**Kick-off: ceiling vehicle for wafer pods**

We build transport equipment for chip factories and sell it through dealers, who install and service it. They need an overhead hoist vehicle that runs on a ceiling track, stops above a load port, and lowers or fetches a pod of 300 mm wafers. We plan 200 sets a year. Each set includes one straight length of track, 3 m at most, for commissioning. This is a premium product: uptime counts before price.

**Fixed by others**
- Pod to SEMI E47.1: 416 × 333 × 335 mm, 15 kg full, lifted by a 142 mm square top flange with a conical recess.
- Load port to SEMI E15.1, 900 ± 10 mm above the floor.
- Track underside 4,165 mm above the floor, hung from pairs of M12 rods, 430 mm apart across the line and 910 mm along it.
- Bends of 500 mm radius.

**Targets**
- 2 m/s along the track, reached within 1.5 s with a full pod; 0.8 m/s when lowering.
- Place pods up to 25 mm to either side of the track's middle, and turned up to 90° either way.
- Vehicles 3 s apart can take different ways at a branch.
- At least 3,000 mm of headroom under a travelling vehicle.
- Vehicle at most 1,000 mm long, 650 mm wide and 110 kg empty.
- At most 1,500 W, drawn from the track while running.
- Cleanroom air of ISO 14644-1 class 5 around the pod.
- A power failure must neither drop nor release a pod. In travel, a pod that comes loose must stay aboard. One button stops every motion.
- A dealer's fitter can replace the wearing parts of the lifting gear with hand tools, without removing the lifting unit.

Processes, suppliers and layout are open. Please report every target as met, missed or still to be tested.

The designer's answer:

**1. What the brief loads**

I allow 90 kg for the empty vehicle, so 105 kg runs with a full pod. Reaching 2 m/s in 1.5 s takes 105 × 1.33 = 140 N. The lifting gear carries 15 kg of pod and about 6 kg of gripper, 206 N.

The body reaches 915 mm below the track's underside, so its own underside is at 3,250 mm. The pod rides 182 mm above that and must descend 3,250 + 182 − 900 = 2,532 mm, give or take 10. I design for 2,600 mm.

**2. Pod in the middle, electronics at the ends**

The pod rides in an open-bottomed bay between two legs. Drives and power units stand on trays behind the end walls. Trays along the sides would need about 111 mm each beside a 442 mm bay. That makes 664 mm before any covers, over the 650 allowed.

A milled 12 mm deck of 6061 aluminium carries everything. Bogies stand above it, the moving stages hang below, and folded 4 mm end frames close the bay.

**3. Bends and branches**

Two bogies stand 450 mm apart. A 500 mm bend turns each by asin(225/500) = 26.7°, and their stops allow 30°. Fixed axles would jam in the slot. Side rollers steer the bogies, with 0.5 mm of play a side.

At a branch I could move a piece of track, but a jammed tongue would block the whole line. Instead, two tied rockers on each bogie raise guide wheels behind a rail under the track's roof. They tilt 30° at 100°/s, so the choice takes 0.3 s.

Where one ledge ends, each bogie's 515 N stands on one wheel, 110 mm off centre. Side rollers and guide wheels, 162 mm apart in height, hold that moment: 515 × 110 / 162 = 350 N, or 175 N on each of two guide wheels. The idler rocker rests on a stop bush, which keeps this load off the actuator's gears.

**4. Track power without rubbing contacts**

Sliding collectors would shed dust directly above the pods, and a battery vehicle must leave the line to charge. Two 750 W inductive pickups draw from litz cables under the track's roof and feed a 300 V bus. Travel and hoist never run together. A 10 mF capacitor module gives ½ × 0.01 × (300² − 240²) = 162 J across short gaps.

**5. Four belts that pay out alike**

A telescopic mast loses. Headroom allows 1,165 mm below the track and the pod takes 335, so even 830 mm sections would need one fixed and four moving, all sliding above the pod.

I use four steel-cored belts, 16 × 0.8 mm, on four drums of one shaft. Two leave the tops of their coils and two the bottoms, with their drums keyed half a turn apart. All four coils therefore stay equal and the gripper stays level. The coils shrink from 100 to 86 mm over the stroke. Two belts also carry the gripper's power and signals, through a slip ring.

For travel, four rubber cones on the gripper are drawn into cups under the hoist. The cups catch them from 10 mm aside.

**6. Aiming at the port**

The hoist hangs on a crossed-roller ring, and the ring on a slide that moves 30 mm either way. Turning only the gripper would add a ring, a motor and cables to the hanging load. The pod turns only below the bay, because its 533 mm diagonal exceeds the bay's 490 mm length.

**7. What each axis needs and has**

- **Travel:** 140 N needed. A 400 W servo at 10:1 gives 180 N rated. The amplifier caps it at 230 N, because the front tyres grip about 515 × 0.5 = 257 N. The bearings are 6004s.
- **Hoist:** 206 N × 50 mm = 10.3 N m needed; 17 N m rated from 400 W at 15:1.
- **Turn:** about 1.2 N m to reach 60°/s in 0.5 s; 6 N m available at 50:1.
- **Side trim:** about 35 kg at 1 m/s² needs 35 N; the 5 mm ball screw gives 150 N.
- **Fingers:** they move only when unloaded, so they need a few newtons; 50 N available.
- **Guards:** about 0.2 N m to swing in 0.6 s; 1 N m available. The control holds the motor to half its 2.5 N m peak, because a jammed arm would otherwise bend the motor's bracket.

**8. Keeping the pod aboard**

Two stainless fingers hook 15 mm under the flange. Their 2 mm lead screw is self-locking. Four landing switches in series feed the finger motor, so it cannot open under a hanging pod. Travel and hoist have spring-applied brakes.

In travel, two stainless arms swing under the pod and leave it 2 mm to fall. I estimate that blow at 540 N. At the middle of an arm's cushion, 124 mm from the pivot, it bends the 20 mm shaft with 67 N m: 85 MPa, against about 205 MPa yield.

The stop button opens two contactors, which cut the servo drives' 300 V and the small motors' 24 V. Both brakes then fall in.

**9. Making it at 200 a year**

- **Track:** two aluminium extrusions, drilled in a jig. Yokes, stops and strikers are sawn from bar and angle.
- **Bogies, stages, hoist and gripper frames:** milled 6061. Bearing seats and dowel holes are cut with the faces they refer to.
- **Drive axle, drum shaft, kingpins and steel gears:** 42CrMo4, turned, with ground bearing seats and gear bores. The large turn gear is 7075.
- **End frames, trays, most brackets and flat covers:** laser-cut sheet, folded where needed, with clinch nuts where the sheet gives too few turns of thread.
- **Large white covers:** vacuum-formed ABS, 3 mm, with at least 3° of draft where they are drawn deep. The tools are cheap enough for 200.
- **Bumpers and guard ramps:** injection moulded, because their ribs, lids and bosses need closed tools.
- **Blister and turn shroud:** sintered PA12, without a tool.
- **Tyres:** polyurethane moulded round grooved aluminium rims.
- **Bought:** servos, reducers, bearings, linear guides, belts, sensors, pickups and power units.

**10. Cables**

Leads from the bogies drop to the deck, run over its ends and go down the end frames. Hoist leads are held low in the hoist and pass through the ring's open bore. About 500 mm lies free there, so 90° of turn twists them by 180° a metre. Soft stops at ±91° protect them.

**11. Assembly and service**

1. Build both bogies and set them on the deck.
2. Build hoist, ring and slide as one stage and hang it below.
3. Add end frames with guards and trays, then sensors, side walls and covers.
4. Fit the gripper, pin its belts and level it on four screws.
5. Run the vehicle into the open track and fit both end stops.

To change belts, the fitter sets the gripper down and removes the gripper and hoist covers and a side panel. Holes of 5 mm through cheek and neighbouring drum let a drift push out each drum's belt pin.

**12. Check against the brief**

The model that follows still lacks the shock absorbers at the track's ends, the wider bay and the lower travel cap for the empty vehicle, all named below. It can't be released without all three.

- Payload 15 kg: hoist torque met; belts and gripper to be proof-loaded.
- Port at 900 ± 10 mm: met, with 55 mm of stroke left at the lowest port once the gripper has settled 3 mm on to the pod.
- 2 m/s within 1.5 s: met by calculation. The cap leaves 230 − 140 = 90 N for rolling drag and rotating parts, and the motor needs 3,060 rpm of the 5,000 allowed.
- Lowering at 0.8 m/s: met, 0.90 m/s on the smallest coil at 3,000 rpm.
- 25 mm aside: met, 30 mm. 90° turn: met. **Both together: missed at slanting angles.** While the hoist turns past about 25° the control keeps the slide centred, because the hoist's corner swings at 210 mm and the side wall stands at 221. Both side walls must move out 25 mm, to 246, to clear 210 + 25 = 235 mm; end frames, covers, bumpers and the cables along the walls move with them. How the shelves and the end bumpers' screws follow, and what the wider body weighs, has to be worked out.
- Bends: swivel angle met; clearances to be tested. Branches 3 s apart: switching time met, ride to be tested.
- Headroom: met, 3,250 mm.
- Size: met. Length 876 mm from front buffer to rear switch handle; width 588 mm from blister to stop button, and 588 + 2 × 25 = 638 mm with the wider bay.
- Track length: met, 2.6 m. Rod positions: met, 430 mm across and 910 mm along.
- 110 kg: 90 kg estimated, to be weighed. Track and an empty pod bring the total to 173.3 kg.
- 1,500 W: met by calculation. Travel at its cap takes 230 N × 2 m/s = 460 W and the 24 V converter gives at most 240 W, 700 W in all, which leaves 800 W for losses. Steady hoisting takes less than travel, at most 206 N × 1.05 m/s = 216 W on the full coil.
- Class 5 air: to be tested.
- Power failure: met by the brakes and the self-locking screw. The servo's brake gives 205 N at the tyres, so 205 N × 62.5 mm / 10 = 1.28 N m at the motor. On the hoist that holds 19 N m at the drums, against 10.3 N m. Stop button: it cuts every drive, but turn and side trim have no brakes and coast, so their stopping is to be tested; if they run on, their motors need brakes too. Loose pod: to be drop-tested on the 20 mm guard shafts, also on one tip alone.
- Wearing parts of the hoist: access to the belts met in layout; the change of belts, idlers and slip ring to be tried by a fitter.
- Uptime: not shown. The life of belts, idlers, tyres and bearings has to be worked out and proved by an endurance run.
- Cost: not costed.

**A trade-off I accept, and three hazards I don't**

- Empty, the front tyres grip only about 220 N, and less when braking because the weight hangs below the wheels, so the 230 N cap may let them slip. Position is read from a tape on the track, not from the wheels, but slipping tyres wear and shed dust above the pod. The cap must be lowered for the empty vehicle, and the grip left for the brake's 205 N worked out.
- The driven axle is solid, so in bends the guide rail must hold the vehicle on its inner wheels.
- The end stops take ½ × 105 × 0.3² = 4.7 J, a creep. The control slows the vehicle to that before them. Should it fail and drive on over the 1.61 m between the stops, 230 N × 1.61 m = 370 J could carry the vehicle off the open end, so both stops need shock absorbers for that energy and the motor's push. Their force on the stops' screws and the buffer posts has to be worked out.
- A pod that lands only on a guard's tip loads the guard's shaft hardest. There 540 N at 216 mm gives 149 MPa in the 20 mm shaft; one of 16 mm would see 290 MPa and stay bent. The 4 mm end wall behind the pivot block must still be checked for the same blow.

design.py (build123d, millimetres) builds the pieces and their assembly, and ends with product, the parts list, where each made piece names the folder of its shop programs. Its other words: bodies: what moves as one, the first standing still; joins: how the copies of a body hold; joints: a tree, each at 0 in the pose drawn; stops: copies that meet at the end of a range; loops: pins that close a linkage; couples: gears, screws, belts and cables; springs: their two ends; cables: drawn only; order: each copy with the way it comes from, and how far; show: about six seconds of the product at work; stands: false if it is held, hung or bolted down; mounted: what a wall, door or bench holds; carries: the load of its use; yearly: how many are made in a year; spec: the ratings, loads, sizes and flows of such a product; turn: leaves its place by turning; drives: what moves each axis; tools: tool points with their payload. Part 1 of 5:

FILE: design.py
"""Overhead hoist transport vehicle for 300 mm wafer pods, on a straight length of its ceiling track.

x runs across the track toward the bulge, y along it toward the rear. z and all heights (_H) count from the vehicle's underside.
"""
import functools
from collections import defaultdict
from math import acos, asin, cos, degrees, pi, radians, sin, sqrt, tan

from build123d import *


X, Y, Z = Vector(1, 0, 0), Vector(0, 1, 0), Vector(0, 0, 1)
ORIGIN, SIDES, CUT = (0, 0, 0), (1, -1), Mode.SUBTRACT
LEAD_IN, PRESS = 0.5, 0.02  # a pressed seat is N7, this much under its bearing or pin
JOURNAL, SMALL_JOURNAL, HUB_BORE = 20.01, 8.005, 20.04  # k5 under a turning inner ring, F7 in a keyed hub

# ISO metric screws: pitch, clearance hole, cap head, counterbore, key
PITCH = {3: 0.5, 4: 0.7, 5: 0.8, 6: 1, 8: 1.25, 12: 1.75}
CLEAR = {3: 3.4, 4: 4.5, 5: 5.5, 6: 6.6, 8: 9, 12: 13.5}
HEAD = {3: 5.5, 4: 7, 5: 8.5, 6: 10, 8: 13}
SUNK = {3: 6.5, 4: 8, 5: 10, 6: 11}
CLINCH_HOLE = {3: 4.2, 4: 5.4, 5: 6.4}
KEY_FLATS = {3: 2.5, 4: 3, 5: 4, 6: 5, 8: 6}
BEARING_6004, BEARING_7204, BEARING_688 = (20, 42, 12), (20, 47, 14), (8, 16, 5)
DOWEL_D, STOP_PIN_D, SWIVEL_PIN_SEAT = 5, 8, 8.03  # the swivel pin is set in retaining compound
SEAT_6004, SEAT_7204, SEAT_688, DOWEL_SEAT, STOP_PIN_SEAT = (round(d - PRESS, 2) for d in (BEARING_6004[1], BEARING_7204[1], BEARING_688[1] + PRESS / 2, DOWEL_D, STOP_PIN_D))
SENSOR_HOLES, STANDOFF = [(0, -8), (0, 8)], 8

# Skin
NOSE_X, NOSE_Y, BAY_Y, FLANK, NOSE_R, SHOULDER_R = 120, 425, 245, 30, 45, 30
BODY_X = NOSE_X + (NOSE_Y - BAY_Y) * tan(radians(FLANK))
SHELL, DRAFT, SHELL_R = 3, 3, 8
COVER_H, BUMPER_H, CAP_H, TOP_H = 683, 684, 733, 900
LEG_Y, LEG_H = 285, 143
CHIN_Y, BROW_H = 383, (154, 184)
HEEL_H = 30  # rise of the rear cover's underside
FLANK_SCREWS = [(along, h) for along in (112, 172) for h in (214, 635)]  # from the nose's corner
PLAIN_SIDE_SCREWS = [(FLANK_SCREWS[-1][0], h) for h in (319, 425, 530)]  # on the rear cover
FLANK_DIMPLE, DIMPLE = (92, 65), (28, 12, 3.5)  # mouth, floor, depth
WINDOWS = {"remote": (-17, 17, 635, 655), "spacing": (-61, 61, 404, 547), "link": (-98, -37, 278, 387), "display": (-83, 83, 197, 259)}
SPACING_NOTCH, SCANNER_SLOT = (55, 84, 433, 518), (-42, 42, 19, 179)
LAMPS = [(-46, 487), (-35, 487), (-9, 497), (11, 497), (36, 487), (48, 467), (48, 456), (28, 438), (-47, 438)]
PANE, PANE_LAP, WINDOW_R = 2, 6, 5
VENTS, VENT = [(0, h) for h in range(230, 331, 20)], (140, 8)  # in the rear cover
REFLECTOR, REFLECTOR_H = (120, 140), 475  # on the rear cover
HEEL_NOTCH = (168, 325, 34)  # from x, to y, to height
BULGE_X, BULGE_H, BULGE_R = 330, 139, 16
BULGE_WINDOW, BULGE_SLOT, BULGE_STRIP = (262, 313, 325, 435), (299, 177, 12, 30), (387, 236, 40)
BULGE_EYES, BULGE_HATCH = [(273, -188, 18, 34), (300, -172, 18, 34), (303, 117, 12, 24)], (273, 309, -90, 35)
BULGE_POSTS = [(y, h) for y in (-210, 210) for h in (177, 650)]
STOP_AT, STOP_DISH, PANEL_HOLE = (180, 574), (70, 48, 8), 22.5  # IEC 60947-5-1 panel hole
BLISTER = (-200, 0, 100, 290, 22)
READER_AT, READER_WINDOW = (-50, 195), (84, 80)  # beside the tag at the foot of the pod's back
BLANKING_PLUG, PLUG_HOLE = (-200, 522), 36
MAIN_SWITCH, MAIN_SWITCH_Y, HANDLE_H = (160, 42, 68), 346, 655  # under the rear shelf
BUMPER_OUT, BUMPER_IN, BUMPER_JOINT, BUMPER_T, BUMPER_DRAFT = 3.5, 1, 265, 3, 0.7
CAP_T, CAP_SIDE_H, CAP_NOTCH = 1.5, 886, (228, 296, 854)
CAP_SCREWS, CAP_SCREW_X = (761, 878), 12
CAP_VENTS = [(x, h) for x in range(10, 71, 20) for h in (836, 851, 866)]
PANEL_X, PANEL_T, PANEL_H = BODY_X - BUMPER_IN, 2, 70
PANEL_SCREW_X, PANEL_SCREWS = 190, (250, 450, 650)

# Track; the yokes' clearance holes let the slot be set to a gauge. One straight length, without the branch, bends and other vehicles
TRACK_H, TRACK_Y, TRACK_L = 915, -350, 2600
SLOT_X, SOLE_X, TRACK_X, LEDGE, ROOF, TRACK_WALL = 83, 166, 186, 45, 264, 6
TRACK_GROOVES = (50, 85, 151, 186)
GUIDE_X, GUIDE_Y, GUIDE, GUIDE_SCREW, GUIDE_LEAD = 84, 1070, (15, 260, 90), (-90, 0, 90), 60  # guide rails before the next branch
YOKES, YOKE_SCREWS, ROD_X, YOKE = (-910, 0, 910), (50, 160), 215, (470, 50, 15)
STRIP, STRIP_X, STRIP_SCREWS = (70, 2400, 3), 123, range(-1100, 1101, 220)
STRIP_SLOT = 7.5  # the middle hole locates the strip; slots under the other heads take up what the pitch strays
CARRIERS, CARRIER_SCREW = range(-1040, 1041, 260), 90
LITZ_X, LITZ_H = 24, 1137
END_STOP_Y, END_STOP_SCREW, KEY_ACCESS = 1250, (125, 32), 15
STRIKER, STRIKER_Z, STRIKER_SCREWS = (60, 10, 72), 14, [(-18, 34), (18, 34)]  # heights from the ledge
STATIONS, MARK_H, MARK = (0, -1050), 957, (20, 12, 0.3)
TRACK_BOX, TRACK_BOX_Y, TRACK_BOX_Z, TRACK_BOX_RISE = (300, 260, 124), 180, 230, 50

# Bogies
BOGIE_Y, SWIVEL = 225, 30
WHEEL_D, RIM_D, RIM_RECESS, TREAD, TREAD_X = 125, 112, 96, 30, 95
RIM_GROOVES, RIM_GROOVE = (6, 20), (4, 1.5)  # key the tyre to its rim
AXLE_H = TRACK_H + LEDGE + WHEEL_D / 2
BLOCK, BLOCK_H, BLOCK_LIP = (148, 124, 33), 945, 5
BLOCK_TOP = BLOCK_H + BLOCK[2]
ROLLER_D, ROLLER_L, ROLLER_Y, ROLLER_PLAY = 40, 18, 45, 0.5  # the play takes up what the slot strays between the yokes
ROLLER_X = SLOT_X - ROLLER_D / 2 - ROLLER_PLAY
CHEEK_X, CHEEK_T, CHEEK_W, CHEEK_FEET, CHEEK_HEADS = 56, 16, 90, 14, 38
CHEEK_MID, CHEEK_OUT = CHEEK_X + CHEEK_T / 2, CHEEK_X + CHEEK_T
REDUCER_SCREWS, REDUCER_NECK = 26, 95
BRIDGE_H, BRIDGE_T, BRIDGE_Y, BRIDGE_LEAD = 1070, 10, (-62, 172), (-56, 148)
BRIDGE_NECK = (12, 72, 102)  # half width, from y, to y: the rocker straddles it
PICKUP_SCREWS = (58, 52)  # the pickup stands over the kingpin, so that it clears the cables in a bend of 500 radius
ACTUATOR_Y, ACTUATOR_SCREWS = 137, (35, 22)
ROCKER_H, ROCKER_Y, ROCKER_T, ROCKER_TILT = AXLE_H + 80, 77, 20, 15  # a rocker before the kingpin and one behind it
ROCKER_PAD, ROCKER_SOLE, ROCKER_STOP_H = -13, -31, BRIDGE_H + BRIDGE_T / 2  # pad and sole of the raised arm, from the shaft
ROCKER_FOOT, ROCKER_PIN_D, ROCKER_BUSH_SEAT = -38, 10, 12
ROCKER_STAND, ROCKER_STAND_Y = (50, 12, 12), -75  # width, thickness, height of its feet; its face toward the idler rocker
ROCKER_STAND_SCREWS = [(s * 18, ROCKER_STAND_Y + ROCKER_STAND[1] / 2) for s in SIDES]
TIE_W, TIE_SCREW_X, TIE_EDGE = 20, (29, 21), 5  # screws in the rocker and in the idler rocker, this far from their notches
GUIDE_WHEEL_X = GUIDE_X + ROLLER_D / 2 + ROLLER_PLAY
KINGPIN_SCREWS, RETAINER_SCREWS, STOP_PIN_R, STOP_PIN_H = 18, 22, 34, 940
BUFFER_POST, BUFFER_L, BUFFER_Z = 118, 30, 17
SPACER_L, STUB_L = 12, 40.5
STOP_BUSH_D, STOP_BUSH_L = 16, 24

# Frame
DECK_H, DECK_T, DECK, DECK_EAR = 856, 12, (420, 570), (220, 240)
DECK_TOP = DECK_H + DECK_T
DECK_POCKETS = [(x, 0, 110, 190) for x in (-135, 135)] + [(0, y, 130, 50) for y in (-72, 72)] + [(x, y, 130, 80) for x, y in ((-125, 190), (-125, -190), (125, -190))]
WALL_T, WALL_X, WALL_FOOT_H, WALL_FLANGE_H = 4, 185, 145, (165, 680)
WALL_Y = BAY_Y + WALL_T
WALL_SCREWS = [(x, 272) for x in (-160, -70, 70, 160)]
LEG_X, LEG_SCREWS = 197, [(x, h) for x in (-155, 155) for h in (66, 126)]
SHELF_H, BRACKET_T = 700, 3
SHELF_TOP = SHELF_H + BRACKET_T
SHELF_SCREWS = [(x, 722) for x in (-150, 0, 150)]
BUMPER_SCREWS = [(s * x, y) for s in SIDES for x, y in ((70, 403), (162, 305))]
CAP_POST_SCREWS = [(x, 394) for x in (-12, 12)]
TRAY, TRAY_H, TRAY_GAP = (296, 430), 445, 8
TRAY_Y = WALL_Y + TRAY_GAP + BRACKET_T
TRAY_SCREWS = (138, 205)
CABLE_CLAMPS, CABLE_H = [(x, -258) for x in (-118, -96, -76, -56, -36, 52, 74)] + [(46, 252), (70, 252)], 882
WALL_EARTH, DECK_EARTH = (118, 680), (14, 38)
CARRIER_Y, CARRIER_H = 378, 183
CARRIER_HEADS, CARRIER_FEET = [(x, 358) for x in (-50, 50)], [(x, 165) for x in (-58, 58)]
SCANNER_Y, SCANNER_H, SCANNER_FEET = 320, 92, [(x, 96) for x in (-62, 62)]

# Bought electrics: width, height, depth, and place on their plate
FRONT_UNITS = [("Servo drive", (50, 150, 100), (-105, 95)), ("Small servo drive", (40, 150, 95), (-45, 95)), ("Servo drive", (50, 150, 100), (45, 95)),
               ("Small servo drive", (40, 150, 95), (105, 95)), ("Radio", (50, 90, 30), (112, -115))]
REAR_UNITS = [("Pickup regulator", (130, 170, 90), (-62, 95)), ("Capacitor module", (100, 170, 80), (72, 95)), ("Converter", (60, 130, 90), (-95, -115)),
              ("Contactor", (45, 70, 70), (-25, -112)), ("Contactor", (45, 70, 70), (35, -112)), ("Braking resistor", (40, 130, 24), (100, -115)), ("Terminal block", (100, 20, 30), (5, -185))]
NOSE_UNITS = [("Remote receiver", (44, 30, 38), (0, 645)), ("Spacing sensor", (150, 140, 36), (12, 476)), ("Optical link", (60, 90, 34), (-66, 332))]
BULGE_UNITS = [("Side sensor", (50, 110, 86), (-202, 380)), ("Port link", (52, 60, 88), (-174, 198)), ("Look-down scanner", (190, 60, 88), (2, 198))]
UNIT_SIZE = {name: size for name, size, _ in FRONT_UNITS + REAR_UNITS + NOSE_UNITS + BULGE_UNITS}
UNIT_SIZE.update({"Obstacle scanner": (76, 120, 44), "Track box": TRACK_BOX, "Tag reader": (90, 90, 14)})
EAR = 7  # a unit's screws stand this far beyond its case
CONTROL_BOARD, CONTROL_AT = (190, 130), (-28, -110)
DISPLAY_BOARD, DISPLAY_AT, DISPLAY_POST = (180, 64), (0, 230), 25
GRIPPER_BOARD, GRIPPER_BOARD_X = (64, 88), -80
BOARD_T, BOARD_EDGE, BOARD_POST = 1.6, 5, 10

# Drop guards
GUARD_X, GUARD_Y, GUARD_H, GUARD_L, GUARD_WEB, GUARD_HEEL = 114, 229, (144, 178), 216, 15, 13
GUARD_PADS = (-194, -14)  # soften the blow if a guard shuts on a pod that is not fully raised
RAMP, RAMP_WALL, RAMP_SCREWS = (16, 20), 2.5, (-190, -114, -38)  # run and drop of the slope that leads a swaying pod's handle past the open guard
CUSHION, CUSHION_X = (180, 18, 2), -124  # leaves a pod 2 to fall
GUARD_SWING, GUARD_MOTOR_Y, CRANK_R, CRANK_T = 90, 320, 20, 8
PIVOT_H, PIVOT_T, PIVOT_SCREWS, PIVOT_D, PIVOT_SEAT = 179.2, 32, (17, (185, 203)), 20, 23  # the shaft bears a pod that lands on the guard's tip
GUARD_SENSOR = (199, 162)  # sees the guard's web only when that is shut
CRANK_H, GUARD_MOTOR_H = PIVOT_H + PIVOT_T + 1.2, 194

# Side trim
TRIM, RAIL_Y, RAIL_L, RAIL_PITCH, CARRIAGE_X = 30, 120, 230, 40, 60
CARRIAGE_T, CARRIAGE_SCREWS, CARRIAGE_THREAD = 16, (10, 12.5), 4  # MGN15C
SLIDE, SLIDE_T = (244, 300), 10
SLIDE_H = DECK_H - CARRIAGE_T - SLIDE_T
SCREW_Y, SCREW_H, BALL_LEAD = 190, 834, 5
TRIM_BRACKET_X, TRIM_BRACKET_SCREWS = (65, 77, 115, 125), [(x, SCREW_Y + y) for x in (86, 106) for y in (-14, 14)]
TRIM_STOPS = [(s * (SLIDE[0] / 2 + TRIM + 1 + STOP_BUSH_D / 2), -RAIL_Y) for s in SIDES]
NUT_BLOCK_SCREWS = [(x, 141) for x in (-6, 6)]
SMALL_FLANGE = 46  # bolt circle of a 40 mm servo flange

# Turn
TURN, RING, RING_CIRCLES = 90, (55, 120, 15), (65, 105)  # crossed-roller ring RU85
TURN_PILOT, TURN_BORE = 48, 40
MODULE, BACKLASH, TURN_TEETH = 1.5, 0.1, (110, 22)
TURN_X = MODULE * sum(TURN_TEETH) / 2
RING_H, GEARHEAD_CIRCLE, SHROUD_D, SHROUD_CIRCLE = 801, 34, 242, 222
TURN_END, TURN_STOP_L, TURN_STOP_CIRCLE, TURN_STOP_ANGLE = TURN + 1, 20, 280, 48
TURN_STOP_SPREAD = TURN_END + 2 * degrees(asin(STOP_BUSH_D / TURN_STOP_CIRCLE))
LOOM_X, LOOM_H, LOOM_HOLE, LOOM_SCREWS, HOIST_EARTH = -14, 690, 24, [(-24, -50), (-4, -50)], (-24, 50)
LOOM = {"motor": (3, -4, 7), "encoder": (5, 3, 5), "turn": (-4, -5, 5), "signals": (-2, 5, 6), "earth": (-7, 0, 3)}  # x and y in the bundle, diameter

# Hoist
STROKE, HOIST, HOIST_PLATE_H, HOIST_T, HOIST_FLOOR_H = 2600, (250, 336), 793, 10, 643
DRUM_X, DRUM_H, DRUM_CORE, DRUM_WOUND, DRUM_FLANGE, DRUM_L = -51, 730, 82, 100, 110, 28
HOIST_TEETH, GEAR_T, GEAR_HUB, GEAR_BORE, GEAR_KEY = (72, 48), 15, 15, 18, 25
HOIST_MOTOR_X = DRUM_X + MODULE * sum(HOIST_TEETH) / 2
HOIST_CHEEK_Y, HOIST_CHEEK_T, HOIST_CHEEK_H, HOIST_CHEEK_SCREWS = 118, 15, 652, (-100, -40, 60)
BELT_W, BELT_T, BELT_X, BELT_SLOT, BELT_PIN, BELT_EYE, BELT_TAIL = 16, 0.8, 105, (16, 36), (4, 24), 5.8, 15
BELTS = [(BELT_X, 92), (-BELT_X, 64), (-BELT_X, -64), (BELT_X, -92)]
BELT_NAMES = {belt: f"belt {k}" for k, belt in enumerate(BELTS, 1)}
WIRED_BELTS = BELTS[:2]  # their copper cores feed the gripper
DRUM_BORE, DRUM_KEY, DRUM_POCKET, EYE_R = 22, 22, (14, BELT_W + 0.6, 33), 37  # the pocket's width, length and floor radius; radius of the belt's pin
DRIFT_WAY = 5  # through a cheek and the neighbouring drum, to drive a belt's pin out and in when the belts are changed
WIRE_WAY, WIRE_BORE, ROTOR_D = 5, 9.8, 10  # from the belts' eyes through drums and shaft to the slip ring
IDLER_D, IDLER_FLANGE, IDLER_LANE, IDLER_L, IDLER_BORE, IDLER_SEAT = 24, 30, BELT_W + 2, 67, 14, 12
IDLERS = [(BELT_X - IDLER_D / 2 - 1, (DRUM_WOUND - IDLER_D) / 2), (IDLER_D / 2 + 1 - BELT_X, -(DRUM_WOUND + IDLER_D) / 2 - 2)]
DOCK_X, DOCK_CUP, DOCK_MOUTH, DOCK_CONE, DOCK_ANGLE, DOCK_POST = (-70, 82), (34, 28), 30, (20, 10), 30, (16, 91)
DOCKS = [(x, s * (HOIST_CHEEK_Y + HOIST_CHEEK_T / 2)) for s in SIDES for x in DOCK_X]
SWAY_SENSOR, SWAY_TARGET = (-78, 22), 30  # its beam leaves the target on the gripper at 15 of sway, and the hoist waits
SERVO_CIRCLE, PLANETARY_CIRCLE, PLANETARY_L, REDUCTION = 70, 52, 68, 10
HOOD_T, HOOD_SCREWS = 1.5, (-50, 50)

# Gripper
GRIPPER, GRIPPER_H, GRIPPER_T, GRIPPER_TOP_H = (240, 280), 530, 10, 620
BASE_TOP = GRIPPER_H + GRIPPER_T
FINGER_Y, FINGER_STROKE, FINGER_SCREW_X, SPINDLE_H, SPINDLE_LEAD = 74, 20, 28, 570, 2
FINGER_RAIL_Y, FINGER_RAIL_L, FINGER_CARRIAGE_Y, CARRIER_FOOT = 53, 70, 42, 6.5
STAND_Y, STAND_T, STAND_SCREWS, GRIP_MOTOR_X = 104, 10, (-16, 32), 60
GEARMOTOR_CIRCLE, PULLEY_D = 26, 18.6
ANCHOR, ANCHOR_H, ANCHOR_PIN, ANCHOR_PLAY = (14, BELT_PIN[1], 38), 556, 31, 0.2
CONE_LIFT, SPRING_FITTED, SPRING_FREE, SPRING_D, SPRING_WIRE = 3, 10, 20, 14, 0.9
LANDING_PADS, LANDING_COLLAR = (55, 54), 4  # over the corners of the pod's flange
SHUT_SENSOR = (56, -FINGER_Y - BRACKET_T / 2)  # sees the edge of a finger only when that is fully shut

# Pod to SEMI E47.1
POD_H, POD, POD_FLANGE, POD_FLANGE_T = 182, (333, 416, 335), 142, 8
POD_TOP = POD_H + POD[2]
HEADROOM, PORT = 3250, 900  # the underside and a SEMI E15.1 load port, above the cleanroom floor


# Features


def aim(at, way, x=None):
    """The place whose z axis runs from a point along a direction."""
    way = Vector(way)
    return Plane(Vector(at), x_dir=x or (Y if abs(way.X) > 0.99 else X - way * way.X), z_dir=way).location


def corners(a, b):
    return [(i * a, j * b) for i in SIDES for j in SIDES]


def both_halves(half):
    """An outline from its right half."""
    return half + [(-u, *rest) for u, *rest in half[::-1]]


def circle(diameter, count, start=45):
    return [(diameter / 2 * cos(radians(start + 360 * k / count)), diameter / 2 * sin(radians(start + 360 * k / count))) for k in range(count)]


def at_z(points, z, dx=0, dy=0):
    return [(x + dx, y + dy, z) for x, y in points]


def at_y(points, y, dx=0, dz=0):
    return [(x + dx, y, z + dz) for x, z in points]


def at_x(points, x, dy=0, dz=0):
    return [(x, y + dy, z + dz) for y, z in points]


def block(x0, x1, y0, y1, z0, z1, mode=Mode.ADD):
    with Locations(((x0 + x1) / 2, (y0 + y1) / 2, (z0 + z1) / 2)):
        Box(abs(x1 - x0), abs(y1 - y0), abs(z1 - z0), mode=mode)


def pad(place, width, height, radius, depth, mode=Mode.ADD):
    """A rounded rectangle, extruded from a place."""
    with BuildSketch(Plane(place)) as outline:
        RectangleRounded(width, height, min(radius, min(width, height) / 2 - 0.05))
    extrude(outline.sketch, depth, mode=mode)


def window(y, opening, depth, radius=3, mode=CUT):
    x0, x1, z0, z1 = opening
    pad(aim(((x0 + x1) / 2, y, (z0 + z1) / 2), Y), x1 - x0, z1 - z0, radius, depth, mode)


def prism(plane, points, start, end, mode=Mode.ADD, draft=0):
    """An outline of (u, v) or (u, v, corner radius), extruded along the plane's normal."""
    with BuildSketch(plane.offset(start)) as outline:
        Polygon(*[p[:2] for p in points], align=None)
        for u, v, radius in (p for p in points if len(p) == 3):
            fillet(outline.vertices().sort_by_distance((u, v, 0))[0], radius)
    extrude(outline.sketch, end - start, dir=plane.z_dir, taper=draft, mode=mode)


def rod(diameter, points, way, length, mode=Mode.ADD):
    with Locations(*[aim(p, way) for p in points]):
        Cylinder(diameter / 2, length, align=(Align.CENTER, Align.CENTER, Align.MIN), mode=mode)


def taper(start, end, points, way, length, mode=CUT):
    with Locations(*[aim(p, way) for p in points]):
        Cone(start / 2, end / 2, length, align=(Align.CENTER, Align.CENTER, Align.MIN), mode=mode)


def drill(diameter, points, way, depth):
    rod(diameter, points, way, depth, CUT)


def tap(size, points, way, depth):
    """A blind thread, with its core hole three pitches deeper."""
    drill(size, points, way, depth)
    drill(size - PITCH[size], points, way, depth + 3 * PITCH[size])


def counterbore(size, points, way, depth):
    drill(CLEAR[size], points, way, depth)
    drill(SUNK[size], points, way, size + 0.5)


def seat(diameter, point, way, depth):
    """A fitted bore with its lead-in."""
    drill(diameter, [point], way, depth)
    taper(diameter + 2 * LEAD_IN, diameter, [point], way, LEAD_IN)


def turned(outer, inner=(), start=0, edge=LEAD_IN):
    """A body of revolution about z from (diameter, length) steps outside and inside, with chamfered edges."""
    def stair(steps):
        z, points = start, []
        for diameter, length in steps:
            points += [Vector(diameter / 2, z), Vector(diameter / 2, z + length)]
            z += length
        return points
    ring, profile = stair(outer) + stair(inner or [(0, sum(length for _, length in outer))])[::-1], []
    for before, p, after in zip(ring[-1:] + ring, ring, ring[1:] + ring):
        a, b = p - before, after - p
        size = min(edge, 0.4 * a.length, 0.4 * b.length)
        profile += [p - a.normalized() * size, p + b.normalized() * size] if size and p.X and a.cross(b).Z > 0 else [p]
    spun([(p.X, p.Y) for p in profile])


def spun(profile, mode=Mode.ADD):
    with BuildSketch(Plane.XZ) as section:
        Polygon(*profile, align=None)
    revolve(section.sketch, Axis.Z, mode=mode)


def groove(diameter, z, width, depth):
    top, floor = diameter / 2 + 1, diameter / 2 - depth
    spun([(floor, z), (top, z), (top, z + width), (floor, z + width)], CUT)


def beside(path, distance, closed=False):
    """The corners of a path moved to its left, each with the way it turns there (1 left, -1 right, 0 at an end)."""
    points, moved = [Vector(*p[:2]) for p in path], []
    for k, p in enumerate(points):
        a = (p - points[k - 1] if closed or k else points[1] - p).normalized()
        b = (points[(k + 1) % len(points)] - p).normalized() if closed or k < len(points) - 1 else a
        q = p + Z.cross(a + b) * (distance / (1 + a.dot(b)))
        moved.append((q.X, q.Y, (a.cross(b).Z > 1e-6) - (a.cross(b).Z < -1e-6)))
    return moved


def folded(plane, path, thickness, start, end):
    """Bent sheet that lies left of a path. A corner's third number is its inner radius: one thickness if left out."""
    radii = [p[2] if len(p) == 3 else thickness for p in path]
    near = [(u, v, r + thickness * (turn > 0)) if turn else (u, v) for (u, v, turn), r in zip(beside(path, 0), radii)]
    far = [(u, v, r + thickness * (turn < 0)) if turn else (u, v) for (u, v, turn), r in zip(beside(path, thickness), radii)]
    prism(plane, near + far[::-1], start, end)


def keyseat(diameter, width, length, z, side=1):
    """DIN 6885 A seat on the +x or -x side of a shaft along z."""
    pad(aim((side * (diameter / 2 - width / 2 - 0.5), 0, z), X * side), width, length + 0.2, width / 2, width, CUT)


def keyway_top(bore, width):
    return bore / 2 + width / 2 - 0.2


def keyway(bore, width, z0, z1):
    block(0, keyway_top(bore, width), -width / 2, width / 2, z0, z1, CUT)


def teeth(count, z0, z1):
    """An involute spur wheel about z, 20 degrees, with a tooth on +x."""
    pitch_r = MODULE * count / 2
    base_r, root_r, tip_r = pitch_r * cos(radians(20)), pitch_r - 1.25 * MODULE, pitch_r + MODULE
    involute = lambda r: tan(acos(min(base_r / r, 1))) - acos(min(base_r / r, 1))
    half = lambda r: (pi * MODULE / 2 - BACKLASH) / (2 * pitch_r) + involute(pitch_r) - involute(r)
    point = lambda k, side, r: (r * cos(2 * pi * k / count + side * half(r)), r * sin(2 * pi * k / count + side * half(r)), z0)
    foot_r, edges = max(base_r, root_r), []
    for k in range(count):
        for side in SIDES:
            edges.append(Edge.make_three_point_arc(*[point(k, side, r) for r in (foot_r, pitch_r, tip_r)]))
            if foot_r > root_r:
                edges.append(Edge.make_line(point(k, side, root_r), point(k, side, foot_r)))
        edges += [Edge.make_line(point(k, -1, tip_r), point(k, 1, tip_r)), Edge.make_line(point(k, 1, root_r), point(k + 1, -1, root_r))]
    extrude(Face(Wire(edges)), z1 - z0, dir=Z)


def ears(name, place=(0, 0)):
    """Where a bought unit's two screws stand on its plate."""
    return [(place[0], place[1] + s * (UNIT_SIZE[name][1] / 2 + EAR)) for s in SIDES]


def all_ears(units):
    return [p for name, _, place in units for p in ears(name, place)]


def board_holes(size, place=(0, 0)):
    """At the corners, and on a long board between its middle plugs too."""
    a, b = size[0] / 2 - BOARD_EDGE, size[1] / 2 - BOARD_EDGE
    return [(place[0] + x, place[1] + y) for x, y in corners(a, b) + [(8, b), (8, -b)] * (size[0] > 150)]


def rail_holes(length):
    return [(k - length // RAIL_PITCH / 2) * RAIL_PITCH for k in range(length // RAIL_PITCH + 1)]


def flank(side, end, along, height, inset=0):
    """A point on a slanted flank of the front (end -1) or rear (1), and the way into it."""
    inward = Vector(-side * cos(radians(FLANK)), -end * sin(radians(FLANK)), 0)
    return Vector(side * (NOSE_X + along * sin(radians(FLANK))), end * (NOSE_Y - along * cos(radians(FLANK))), height) + inward * inset, inward


def flank_screws(side):
    return FLANK_SCREWS + PLAIN_SIDE_SCREWS * (side < 0)


def shrunk(outline, inset):
    """A counter-clockwise outline moved inward, its corner radii with it."""
    return [(u, v, p[2] - turn * inset) if len(p) == 3 else (u, v) for p, (u, v, turn) in zip(outline, beside(outline, inset, True))]


ALONG_Y = Plane(ORIGIN, x_dir=X, z_dir=-Y)  # sketches in (x, z); its depth counts toward -y
END_PLAN = [(NOSE_X + NOSE_Y * tan(radians(FLANK)), 0), (NOSE_X, NOSE_Y, NOSE_R), (-NOSE_X, NOSE_Y, NOSE_R), (-NOSE_X - NOSE_Y * tan(radians(FLANK)), 0)]


# Skin


@functools.cache
def end_body(end, inset, rim=BAY_Y, top=COVER_H):
    """The front (end -1) or rear (1) of the vehicle as a solid, inset from its outer face."""
    sole = lambda y: (y - LEG_Y) * tan(radians(DRAFT))
    heel = lambda y: (y - LEG_Y) * HEEL_H / (NOSE_Y - LEG_Y)
    chin = [(0, sole(0)), (CHIN_Y, sole(CHIN_Y)), (CHIN_Y, BROW_H[0], SHELL_R), (2 * NOSE_Y - CHIN_Y, 2 * BROW_H[1] - BROW_H[0])]
    side = (chin if end < 0 else [(0, heel(0)), (2 * NOSE_Y - CHIN_Y, heel(2 * NOSE_Y - CHIN_Y))]) + [(2 * NOSE_Y - CHIN_Y, TOP_H), (0, TOP_H)]
    turn = lambda points: [(end * p[0], *p[1:]) for p in points]
    with BuildPart() as body:
        prism(Plane.XY, [(p[0], end * p[1], *p[2:]) for p in shrunk(END_PLAN, inset)], -100, TOP_H)
        prism(Plane.YZ, turn(shrunk(side, inset)), -400, 400, Mode.INTERSECT)
        block(-400, 400, end * (BAY_Y - 60), end * 500, -100, TOP_H - 50, Mode.INTERSECT)
        creases = [e for e in body.edges() if e.center().Z < BROW_H[1] + 10 and end * e.center().Y > BAY_Y - 59 and is_crease(body.part, e)]
        fillet(creases, SHELL_R - inset)
        block(-400, 400, end * rim, end * 500, -100, top, Mode.INTERSECT)
        for s in SIDES:
            places = [flank(s, end, along, h, inset - 1) for along, h in flank_screws(s) + [FLANK_DIMPLE]]
            mouth, floor, depth = DIMPLE
            taper(mouth + (mouth - floor) / depth + 0.4 * inset, floor + 0.4 * inset, [p for p, _ in places], places[0][1], depth + 1)
    return body.part


def is_crease(solid, edge):
    normals = [f.normal_at(edge @ 0.5) for f in solid.faces() if any(edge.is_same(e) for e in f.edges())]
    return normals[0].get_angle(normals[-1]) > 5


def make_front_cover():
    with BuildPart() as cover:
        add(end_body(-1, 0))
        add(end_body(-1, SHELL, BAY_Y - 1, COVER_H + 1), mode=CUT)
        block(-BULGE_X, BULGE_X, -LEG_Y, 0, -50, LEG_H, CUT)
        for opening in [*WINDOWS.values(), SPACING_NOTCH, SCANNER_SLOT]:
            window(-NOSE_Y - 1, opening, 52, WINDOW_R)
        for s in SIDES:
            places = [flank(s, -1, along, h) for along, h in flank_screws(s)]
            drill(5, [p for p, _ in places], places[0][1], 10)
    return cover.part


def make_rear_cover():
    with BuildPart() as cover:
        add(end_body(1, 0))
        add(end_body(1, SHELL, BAY_Y - 1, COVER_H + 1), mode=CUT)
        block(-BULGE_X, BULGE_X, 0, LEG_Y, -50, LEG_H, CUT)
        block(HEEL_NOTCH[0], BULGE_X, 0, HEEL_NOTCH[1], -50, HEEL_NOTCH[2], CUT)
        for x, h in VENTS:
            pad(aim((x, NOSE_Y, h), -Y), *VENT, VENT[1] / 2, 10, CUT)
        drill(PANEL_HOLE, [(0, NOSE_Y, HANDLE_H)], -Y, 10)
        for s in SIDES:
            places = [flank(s, 1, along, h) for along, h in flank_screws(s)]
            drill(5, [p for p, _ in places], places[0][1], 10)
    return cover.part


@functools.cache
def bulge_body(inset, rim=BODY_X, top=COVER_H):
    """The side bulge as a solid, drafted toward +x and inset from its outer face."""
    half = lambda x: BAY_Y - 1 - (x - BODY_X) * tan(radians(DRAFT))
    sole = lambda x: BULGE_H + (x - BODY_X) * tan(radians(DRAFT))
    with BuildPart() as body:
        prism(Plane.XY, shrunk([(0, -half(0)), (BULGE_X, -half(BULGE_X), BULGE_R), (BULGE_X, half(BULGE_X), BULGE_R), (0, half(0))], inset), 0, top)
        prism(ALONG_Y, shrunk([(0, sole(0)), (400, sole(400)), (400, TOP_H), (0, TOP_H)], inset), -300, 300, Mode.INTERSECT)
        fillet([e for e in body.faces().sort_by(Axis.Z)[0].edges() if e.center().X > 50], SHELL_R - inset)
        block(rim, 400, -300, 300, 0, TOP_H, Mode.INTERSECT)
        mouth, floor, depth = STOP_DISH
        taper(mouth + (mouth - floor) / depth + 0.6 * inset, floor + 0.6 * inset, at_x([STOP_AT], BULGE_X - inset + 1), -X, depth + 1)
    return body.part


def make_bulge_cover():
    with BuildPart() as cover:
        add(bulge_body(0))
        add(bulge_body(SHELL, BODY_X - 1, COVER_H + 1), mode=CUT)
        window(-BAY_Y, BULGE_WINDOW, 20, WINDOW_R)
        pad(aim((BULGE_SLOT[0], -BAY_Y, BULGE_SLOT[1]), Y), *BULGE_SLOT[2:], 6, 20, CUT)
        pad(aim((BULGE_X, 0, BULGE_STRIP[0]), -X), *BULGE_STRIP[1:], 20, 5, CUT)
        x0, x1, y0, y1 = BULGE_HATCH
        pad(Pos((x0 + x1) / 2, (y0 + y1) / 2, BULGE_H), x1 - x0, y1 - y0, WINDOW_R, 15, CUT)
        for x, y, width, length in BULGE_EYES:
            pad(Pos(x, y, BULGE_H), width, length, width / 2, 15, CUT)
        drill(PANEL_HOLE, at_x([STOP_AT], BULGE_X), -X, 20)
        drill(5, at_x(BULGE_POSTS, BULGE_X), -X, 5)
    return cover.part


def make_cap_half():
    """One half of the blue cap, from the middle of one nose round to the other."""
    y0, y1, notch_h = CAP_NOTCH
    front = [(0.2, -NOSE_Y), (NOSE_X, -NOSE_Y, NOSE_R - CAP_T), (BODY_X, -BAY_Y, SHOULDER_R - CAP_T)]
    with BuildPart() as cap:
        folded(Plane.XY, front + [(p[0], -p[1], *p[2:]) for p in front[::-1]], CAP_T, CAP_H + 0.3, TOP_H)
        block(0, BULGE_X, -y1, y1, CAP_SIDE_H, TOP_H, CUT)
        for end in SIDES:
            corner, inward = flank(1, end, (NOSE_Y - y1) / cos(radians(FLANK)), 0)
            a, b = corner - inward * 10 + Y * end, corner + inward * 10 + Y * end
            prism(Plane.XY, [(a.X, a.Y), (b.X, b.Y), (b.X, end * y0), (BULGE_X, end * y0)], notch_h, TOP_H, CUT)
            drill(CLEAR[4], at_y([(CAP_SCREW_X, h) for h in CAP_SCREWS], end * NOSE_Y), Y * -end, 3)
            drill(5, at_y(CAP_VENTS, end * NOSE_Y), Y * -end, 3)
    return cap.part


WAIST = [(NOSE_X, -NOSE_Y, NOSE_R), (BODY_X, -BAY_Y, 20), (BULGE_X, 7 - BAY_Y, BULGE_R), (BULGE_X, BAY_Y - 7, BULGE_R), (BODY_X, BAY_Y, 20), (NOSE_X, NOSE_Y, NOSE_R),
         (-NOSE_X, NOSE_Y, NOSE_R), (-BODY_X, BAY_Y, 10), (-BODY_X, -BAY_Y, 10), (-NOSE_X, -NOSE_Y, NOSE_R)]


@functools.cache
def bumper_body():
    """The two ribs all round the waist as a solid, from which the bumper's four segments are cut."""
    middle = (BUMPER_H + CAP_H) / 2
    with BuildPart() as rib:
        prism(Plane.XY, shrunk(WAIST, -BUMPER_OUT), BUMPER_H, middle + 0.5)
        fillet(rib.edges().filter_by(Plane.XY), 3)
    with BuildPart() as body:
        with Locations(ORIGIN, (0, 0, CAP_H - middle - 0.5)):
            add(rib.part)
    return body.part


def bumper_band(web):
    """The band, hollowed with draft above and below a web whose underside lies at that height."""
    add(bumper_body())
    prism(Plane.XY, shrunk(WAIST, BUMPER_IN), web, BUMPER_H - 1, CUT, -BUMPER_DRAFT)
    prism(Plane.XY, shrunk(WAIST, BUMPER_IN), web + BUMPER_T, CAP_H + 1, CUT, -BUMPER_DRAFT)


def make_end_bumper():
    with BuildPart() as bumper:
        bumper_band(SHELF_TOP)
        block(-400, 400, BUMPER_JOINT, 500, 0, TOP_H, Mode.INTERSECT)
        prism(Plane.XY, shrunk(END_PLAN, 32), BUMPER_H, CAP_H, CUT)
        block(-30, 30, 0, NOSE_Y - BUMPER_IN, BUMPER_H, CAP_H, CUT)
        drill(5, at_z(BUMPER_SCREWS, SHELF_TOP), Z, BUMPER_T)
    return bumper.part


def make_side_bumper():
    with BuildPart() as bumper:
        add(bumper_body())
        prism(Plane.XY, shrunk(WAIST, BUMPER_IN), BUMPER_H, CAP_H, CUT)
        block(-400, 0, 0.6 - BUMPER_JOINT, BUMPER_JOINT - 0.6, 0, TOP_H, Mode.INTERSECT)
    return bumper.part


LID_SCREWS = [(PANEL_X + 22, y) for y in (-170, 0, 170)]
LID_X, LID_ROOT_R = BODY_X + 1, BUMPER_T / 2  # the lid's free edge, and the round where it meets the band


def make_bulge_bumper():
    """The band round the bulge, with the lid that closes its top."""
    tip, _ = flank(1, 1, 0, 0, BUMPER_IN + BUMPER_T)
    corner = tip.Y - (LID_X - tip.X) / tan(radians(FLANK))
    with BuildPart() as bumper:
        bumper_band(CAP_H - BUMPER_T)
        fillet(bumper.faces().filter_by(Plane.XY).sort_by(Axis.Z)[-2].edges(), LID_ROOT_R)
        block(0, 400, 0.6 - BUMPER_JOINT, BUMPER_JOINT - 0.6, 0, TOP_H, Mode.INTERSECT)
        prism(Plane.XY, [(0, -tip.Y), (tip.X, -tip.Y), (LID_X, -corner), (LID_X, corner), (tip.X, tip.Y), (0, tip.Y)], CAP_H - BUMPER_T, CAP_H, CUT)
        drill(5, at_z(LID_SCREWS, CAP_H), -Z, BUMPER_T)
    return bumper.part


BLISTER_AT = ((BLISTER[0] + BLISTER[1]) / 2, (BLISTER[2] + BLISTER[3]) / 2)
BLISTER_SCREWS = corners(84, 79)


def make_blister():
    """The raised cover of the pod-tag reader, on the plain side."""
    length, height, depth = BLISTER[1] - BLISTER[0], BLISTER[3] - BLISTER[2], BLISTER[4]
    with BuildPart() as blister:
        pad(Pos(), length, height, 12, depth)
        fillet(blister.edges().group_by(Axis.Z)[-1], 5)
        pad(Pos(), length - 5, height - 5, 9.5, depth - 2.5, CUT)
        rod(9, at_z(BLISTER_SCREWS, 0), Z, depth - 1)
        drill(2.3, at_z(BLISTER_SCREWS, 0), Z, 12)
    return blister.part


def side_sheet(bottom):
    """A side wall of the bay at +x, with a flange against each end frame."""
    folded(Plane.XY, [(178, -BAY_Y), (PANEL_X, -BAY_Y), (PANEL_X, BAY_Y), (178, BAY_Y)], PANEL_T, bottom, CAP_H - 12)
    for end in SIDES:
        drill(5, at_y([(PANEL_SCREW_X, h) for h in PANEL_SCREWS], end * BAY_Y), Y * -end, PANEL_T)
    drill(CLINCH_HOLE[3], at_x(SENSOR_HOLES, PANEL_X, *GUARD_SENSOR), -X, PANEL_T)


READER_LEAD = (30 - READER_AT[0], READER_AT[1] + 72)


def make_side_panel():
    with BuildPart() as panel:
        side_sheet(PANEL_H)
        drill(CLEAR[3], at_x(BLISTER_SCREWS, PANEL_X, -BLISTER_AT[0], BLISTER_AT[1]), -X, PANEL_T)
        drill(CLINCH_HOLE[4], at_x(ears("Tag reader"), PANEL_X, -READER_AT[0], READER_AT[1]), -X, PANEL_T)
        pad(aim((PANEL_X, -READER_AT[0], READER_AT[1]), -X), *READER_WINDOW, WINDOW_R, PANEL_T, CUT)
        drill(PLUG_HOLE, [(PANEL_X, -BLANKING_PLUG[0], BLANKING_PLUG[1])], -X, PANEL_T)
        drill(16, at_x([READER_LEAD], PANEL_X), -X, PANEL_T)
    return panel.part


BULGE_LEAD, POD_SENSOR = (-205, 600), (20, 300)


def make_bulge_plate():
    """Carries the bulge's sensors, posts and lid"""
    with BuildPart() as plate:
        side_sheet(WALL_FOOT_H)
        folded(ALONG_Y, [(PANEL_X, COVER_H), (PANEL_X, CAP_H - 5), (PANEL_X + 36, CAP_H - 5)], PANEL_T, -200, 200)
        drill(CLINCH_HOLE[4], at_z(LID_SCREWS, CAP_H), -Z, 5)
        drill(CLINCH_HOLE[4], at_x(all_ears(BULGE_UNITS), PANEL_X), -X, PANEL_T)
        drill(CLEAR[4], at_x(BULGE_POSTS, PANEL_X), -X, PANEL_T)
        drill(36, at_x([BULGE_LEAD], PANEL_X), -X, PANEL_T)
        drill(CLINCH_HOLE[3], at_x(SENSOR_HOLES, PANEL_X, *POD_SENSOR), -X, PANEL_T)
    return plate.part


def make_bulge_post():
    length = round(BULGE_X - SHELL - PANEL_X, 1)
    with BuildPart() as post:
        turned([(10, length)])
        tap(4, [ORIGIN], Z, 10)
        tap(4, [(0, 0, length)], -Z, 10)
    return post.part


AISLE_SENSOR = (179, 19)  # looks down for a person beside the port


def make_leg_plate():
    with BuildPart() as plate:
        pad(Pos(0, LEG_H / 2 - 1.5, 0), 2 * LEG_X, LEG_H - 3, 6, PANEL_T)
        drill(CLEAR[5], at_z(LEG_SCREWS, 0), Z, PANEL_T)
        drill(CLINCH_HOLE[3], at_z(SENSOR_HOLES, 0, *AISLE_SENSOR), Z, PANEL_T)
    return plate.part


def pane(width, height, holes=()):
    with BuildPart() as sheet:
        pad(Pos(), width, height, 3, PANE)
        if holes:
            drill(5.1, at_z(holes, 0), Z, PANE)
    return sheet.part


def pane_box(opening):
    """Centre and size of the pane behind an opening in the nose; it stays on the flat."""
    flat = NOSE_X - NOSE_R * tan(radians(45 - FLANK / 2))
    x0, x1 = max(opening[0] - PANE_LAP, -round(flat)), opening[1] + PANE_LAP
    return ((x0 + x1) / 2, (opening[2] + opening[3]) / 2), (x1 - x0, opening[3] - opening[2] + 2 * PANE_LAP)


PANES = {name: pane_box((o[0], SPACING_NOTCH[1], *o[2:]) if name == "spacing" else o) for name, o in WINDOWS.items()}


def make_remote_pane():
    return pane(*PANES["remote"][1])


def make_spacing_pane():
    (x, h), size = PANES["spacing"]
    return pane(*size, [(u - x, v - h) for u, v in LAMPS])


def make_link_pane():
    return pane(*PANES["link"][1])


def make_display_pane():
    return pane(*PANES["display"][1])


def make_bulge_pane():
    return pane(BULGE_WINDOW[1] - BULGE_WINDOW[0] + PANE_LAP + 1, BULGE_WINDOW[3] - BULGE_WINDOW[2] + 2 * PANE_LAP)


def make_strip_pane():
    return pane(BULGE_STRIP[1] + 2 * PANE_LAP, BULGE_STRIP[2] + 2 * PANE_LAP)


# Track


def track_section():
    """Outline and hollow of one half of the track, in (x, z) from the middle of its underside."""
    top, inner = ROOF + TRACK_WALL, TRACK_X - 7
    grooves = [p for z in TRACK_GROOVES for p in ((TRACK_X, z - 3), (TRACK_X - 2.5, z - 3), (TRACK_X - 2.5, z + 3), (TRACK_X, z + 3))]
    ribs = [p for x in YOKE_SCREWS[::-1] for p in ((x + 12, top), (x + 10, top + TRACK_WALL), (x - 10, top + TRACK_WALL), (x - 12, top))]
    outline = [(SLOT_X, 0), (SOLE_X, 0), (TRACK_X, 20), *grooves, (TRACK_X, top), *ribs, (0.5, top), (0.5, ROOF), (inner, ROOF), (inner, LEDGE), (SLOT_X, LEDGE)]
    hollow = [(SLOT_X + TRACK_WALL, TRACK_WALL), (SOLE_X - 3, TRACK_WALL), (inner, 22), (inner, LEDGE - TRACK_WALL), (SLOT_X + TRACK_WALL, LEDGE - TRACK_WALL)]
    return outline, hollow


TRACK_BOX_SCREWS = [(y - TRACK_BOX_Y, TRACK_BOX_Z) for _, y in ears("Track box")]
GUIDE_MID = GUIDE_X - GUIDE[0] / 2
GUIDE_SCREWS = [end * GUIDE_Y + y for end in SIDES for y in GUIDE_SCREW]


def make_track_half():
    outline, hollow = track_section()
    with BuildPart() as track:
        prism(ALONG_Y, outline, -TRACK_L / 2, TRACK_L / 2)
        prism(ALONG_Y, hollow, -TRACK_L / 2, TRACK_L / 2, CUT)
        drill(8, [(x, y, ROOF) for x in YOKE_SCREWS for y in YOKES], Z, 2 * TRACK_WALL)
        drill(5, [(YOKE_SCREWS[0], y + CARRIER_SCREW, ROOF) for y in CARRIERS], Z, 2 * TRACK_WALL)
        drill(5, [(STRIP_X, y, 0) for y in STRIP_SCREWS], Z, TRACK_WALL)
        for diameter, depth in ((CLEAR[8], LEDGE), (KEY_ACCESS, TRACK_WALL)):
            drill(diameter, [(END_STOP_SCREW[0], s * (END_STOP_Y + END_STOP_SCREW[1]), 0) for s in SIDES], Z, depth)
        drill(CLEAR[6], [(GUIDE_MID, y, ROOF) for y in GUIDE_SCREWS], Z, TRACK_WALL)
        drill(4, at_x(TRACK_BOX_SCREWS, TRACK_X), -X, 7)
    return track.part


def make_guide_rail():
    width, length, height = GUIDE
    lead = width / 2 * tan(radians(GUIDE_LEAD))
    with BuildPart() as rail:
        prism(Plane.XY, [(s * width / 2, end * (length / 2 - s * lead)) for s, end in ((1, -1), (1, 1), (-1, 1), (-1, -1))], -height, 0)
        tap(6, [(0, y, 0) for y in GUIDE_SCREW], -Z, 17)
    return rail.part


def make_sole_strip():
    with BuildPart() as strip:
        Box(*STRIP, align=(Align.CENTER, Align.CENTER, Align.MAX))
        drill(CLEAR[5], [ORIGIN], -Z, STRIP[2])
        with BuildSketch():
            with Locations(*[(0, y) for y in STRIP_SCREWS if y]):
                SlotOverall(STRIP_SLOT, CLEAR[5], rotation=90)
        extrude(amount=-STRIP[2], mode=CUT)
    return strip.part


def make_yoke():
    with BuildPart() as yoke:
        Box(*YOKE, align=(Align.CENTER, Align.CENTER, Align.MIN))
        drill(CLEAR[8], [(s * x, 0, 0) for s in SIDES for x in YOKE_SCREWS], Z, YOKE[2])
        drill(CLEAR[12], [(s * ROD_X, 0, 0) for s in SIDES], Z, YOKE[2])
    return yoke.part


END_STOP = (320, 50, 10)  # length, legs, wall


def make_end_stop():
    length, leg, wall = END_STOP
    with BuildPart() as stop:
        prism(Plane.YZ, [(0, 0), (leg, 0), (leg, wall), (wall, wall), (wall, leg), (0, leg)], -length / 2, length / 2)
        drill(8, [(s * END_STOP_SCREW[0], END_STOP_SCREW[1], 0) for s in SIDES], Z, wall)
        drill(CLEAR[6], at_y(STRIKER_SCREWS, 0), Y, wall)
    return stop.part


def make_striker():
    """Reaches down from the end stop into the slot, where it meets the buffer's whole face."""
    with BuildPart() as striker:
        Box(*STRIKER)
        drill(6, at_y(STRIKER_SCREWS, -STRIKER[1] / 2, dz=-STRIKER_Z), Y, STRIKER[1])
    return striker.part


# Bogies; +y points to the vehicle's nearer end

STOP_ANGLE = SWIVEL + degrees(asin(STOP_PIN_D / STOP_PIN_R))
STOP_PINS = [(s * STOP_PIN_R * sin(radians(STOP_ANGLE)), STOP_PIN_R * cos(radians(STOP_ANGLE))) for s in SIDES]
MARK_SENSOR_SCREWS = at_y(SENSOR_HOLES, -BLOCK[1] / 2, dz=MARK_H - BLOCK_H)

def make_bogie_block():
    width, length, height = BLOCK
    with BuildPart() as bogie:
        pad(Pos(), width, length, 8, height)
        drill(40, [ORIGIN], Z, height)
        seat(SEAT_7204, (0, 0, height), -Z, height - BLOCK_LIP)
        tap(4, at_z(corners(RETAINER_SCREWS, RETAINER_SCREWS), height), -Z, 10)
        tap(8, at_z(corners(ROLLER_X, ROLLER_Y), 0), Z, 15)
        counterbore(6, at_z(corners(CHEEK_MID, CHEEK_FEET), 0), Z, height)
        drill(DOWEL_SEAT, [(s * CHEEK_MID, 0, height) for s in SIDES], -Z, 9)
        drill(STOP_PIN_SEAT, at_z(STOP_PINS, 0), Z, 13)
        tap(8, [(0, length / 2, BUFFER_Z)], -Y, 17)
        tap(3, MARK_SENSOR_SCREWS, Y, 8)
    return bogie.part


KINGPIN_SEAT = BLOCK_H + BLOCK_LIP - DECK_TOP
KINGPIN_THREAD = (KINGPIN_SEAT + 29.5, KINGPIN_SEAT + 38)  # M20 x 1


def make_kingpin():
    with BuildPart() as pin:
        turned([(29.97, 5), (70, 10), (28, KINGPIN_SEAT - 10), (20, 27), (18.4, 2.5), (20, 8.5)], start=-5)
        drill(6, at_z(corners(KINGPIN_SCREWS, KINGPIN_SCREWS), 0), Z, 10)
        drill(SWIVEL_PIN_SEAT, [(0, 14, STOP_PIN_H - DECK_TOP)], -Y, 11)
    return pin.part


def make_bearing_retainer():
    with BuildPart() as retainer:
        pad(Pos(), 58, 58, 7, BRACKET_T)
        drill(41, [ORIGIN], Z, BRACKET_T)
        drill(CLEAR[4], at_z(corners(RETAINER_SCREWS, RETAINER_SCREWS), 0), Z, BRACKET_T)
    return retainer.part


def bogie_cheek():
    """The plate between block and bridge: y is up, z outward, the origin on the axle."""
    low, high = BLOCK_TOP - AXLE_H, BRIDGE_H - AXLE_H
    pad(Pos(0, (low + high) / 2, 0), CHEEK_W, high - low, 2, CHEEK_T)
    tap(6, [(s * CHEEK_FEET, low, CHEEK_T / 2) for s in SIDES], Y, 16)
    tap(6, [(s * CHEEK_HEADS, high, CHEEK_T / 2) for s in SIDES], -Y, 13)
    drill(DOWEL_SEAT, [(0, low, CHEEK_T / 2)], Y, 9)


def make_drive_cheek():
    with BuildPart() as cheek:
        bogie_cheek()
        drill(36, [ORIGIN], Z, CHEEK_T)
        seat(SEAT_6004, (0, 0, CHEEK_T), -Z, BEARING_6004[2])
        counterbore(5, at_z(corners(REDUCER_SCREWS, REDUCER_SCREWS), CHEEK_T), -Z, CHEEK_T)
    return cheek.part


def make_idler_cheek():
    with BuildPart() as cheek:
        bogie_cheek()
        seat(20, ORIGIN, Z, CHEEK_T)
    return cheek.part


STUB_D = 16.96
AXLE_KEYS = [(20, 6, 50, 0), (17, 5, 28, CHEEK_OUT + 20), (17, 5, 28, -CHEEK_OUT - 20)]


def make_drive_axle():
    end = CHEEK_OUT + STUB_L
    with BuildPart() as axle:
        turned([(STUB_D, STUB_L), (JOURNAL, 2 * CHEEK_OUT), (STUB_D, STUB_L)], start=-end)
        for key in AXLE_KEYS:
            keyseat(*key)
        for s in SIDES:
            tap(6, [(0, 0, s * end)], Z * -s, 15)
    return axle.part


def make_idler_axle():
    stub = CHEEK_T + 4 * SPACER_L - 0.5
    with BuildPart() as axle:
        turned([(19.97, stub), (26, 2 * CHEEK_X), (19.97, stub)], start=-CHEEK_X - stub)
        for s in SIDES:
            tap(6, [(0, 0, s * (CHEEK_X + stub))], Z * -s, 15)
    return axle.part


def make_drive_hub():
    neck = TREAD_X - CHEEK_OUT
    with BuildPart() as hub:
        turned([(26, 2), (44, neck - 2), (RIM_D, TREAD)], [(17, STUB_L + 0.5), (RIM_RECESS, neck + TREAD - STUB_L - 0.5)])
        for z in RIM_GROOVES:
            groove(RIM_D, neck + z, *RIM_GROOVE)
        keyway(17, 5, 0, STUB_L + 0.5)
    return hub.part


def make_idler_hub():
    neck = TREAD_X - CHEEK_OUT - SPACER_L
    width = BEARING_6004[2]
    with BuildPart() as hub:
        turned([(58, neck), (RIM_D, TREAD)], [(SEAT_6004, width), (36, SPACER_L), (SEAT_6004, width), (RIM_RECESS, neck + TREAD - 2 * width - SPACER_L)])
        for z in RIM_GROOVES:
            groove(RIM_D, neck + z, *RIM_GROOVE)
    return hub.part


def make_tyre():
    """Polyurethane of 92 Shore A, moulded on to the primed rim of either hub."""
    with BuildPart() as tyre:
        turned([(WHEEL_D, TREAD)], [(RIM_RECESS + 4, TREAD)], edge=1)
        add(Pos(0, 0, CHEEK_OUT - TREAD_X) * make_drive_hub(), mode=CUT)
    return tyre.part


def make_spacer():
    with BuildPart() as spacer:
        turned([(26, SPACER_L)], [(20.1, SPACER_L)], edge=0.3)
    return spacer.part


def make_end_washer():
    with BuildPart() as washer:
        rod(26, [ORIGIN], Z, BRACKET_T)
        drill(CLEAR[6], [ORIGIN], Z, BRACKET_T)
    return washer.part


def make_bridge():
    (y0, y1), (neck, near, far), tongue = BRIDGE_Y, BRIDGE_NECK, ROCKER_STAND[0] / 2
    half = [(tongue, ROCKER_STAND_Y, 2), (tongue, y0, 6.5), (CHEEK_OUT, y0, 8), (CHEEK_OUT, near, 8), (neck, near, 6.5), (neck, far, 6.5), (CHEEK_OUT, far, 8), (CHEEK_OUT, y1, 8)]
    with BuildPart() as bridge:
        prism(Plane.XY, both_halves(half), 0, BRIDGE_T)
        pad(Pos(), 76, 90, 10, BRIDGE_T, CUT)
        counterbore(6, at_z(corners(CHEEK_MID, CHEEK_HEADS), BRIDGE_T), -Z, BRIDGE_T)
        drill(5, at_z(corners(*PICKUP_SCREWS) + ROCKER_STAND_SCREWS, 0) + at_z(corners(*ACTUATOR_SCREWS), 0, dy=ACTUATOR_Y), Z, BRIDGE_T)
        drill(10, at_z([BRIDGE_LEAD], 0), Z, BRIDGE_T)
        tap(6, [(0, ROCKER_STAND_Y, BRIDGE_T / 2)], Y, 14)
    return bridge.part


def rocker_point(side, u, v):
    """A point of a rocker arm, given as it lies when that arm is raised."""
    p = Vector(u, v).rotate(Axis.Z, -ROCKER_TILT)
    return Vector(side * p.X, p.Y)


def rocker_lever(notch, screw_x):
    """The lever round a notch, with a pad for a guide wheel on each arm and two feet for the tie."""
    arm = [(60, ROCKER_SOLE), (118, ROCKER_SOLE), (118, ROCKER_PAD), (95, ROCKER_PAD), (85, ROCKER_PAD - 6), (58, ROCKER_PAD - 6)]
    foot = [(screw_x - TIE_EDGE, ROCKER_FOOT, 1), (42, ROCKER_FOOT, 5)]
    prism(Plane.XY, both_halves(notch + foot + [(p.X, p.Y, 5) for p in (rocker_point(1, *q) for q in arm)] + [(10, 14, 5)]), 0, ROCKER_T)
    tap(4, [(s * screw_x, ROCKER_FOOT, ROCKER_T / 2) for s in SIDES], Y, 9)
    for s in SIDES:
        drill(8, [rocker_point(s, GUIDE_WHEEL_X, ROCKER_PAD) + Z * (ROCKER_T / 2)], rocker_point(s, 0, -1), ROCKER_PAD - ROCKER_SOLE)


def make_rocker():
    with BuildPart() as rocker:
        rocker_lever([(TIE_SCREW_X[0] - TIE_EDGE, -16, 5)], TIE_SCREW_X[0])
        seat(10, (0, 0, ROCKER_T), -Z, ROCKER_T)
        drill(5, [(0, 0, ROCKER_T / 2)], Y, 14)
    return rocker.part


def make_idler_rocker():
    """The raised guide wheels run 4 below the shaft, so the load of a branch presses the notch on to its stop and spares the actuator."""
    slope, gap = tan(radians(ROCKER_TILT) + asin(STOP_BUSH_D / 2 / (ROCKER_H - ROCKER_STOP_H))), TIE_SCREW_X[1] - TIE_EDGE
    with BuildPart() as rocker:
        rocker_lever([(14 * slope, -14, 5), (gap, -gap / slope, 5)], TIE_SCREW_X[1])
        seat(ROCKER_BUSH_SEAT, (0, 0, ROCKER_T), -Z, ROCKER_T)
        seat(ROCKER_BUSH_SEAT, ORIGIN, Z, ROCKER_T)
    return rocker.part
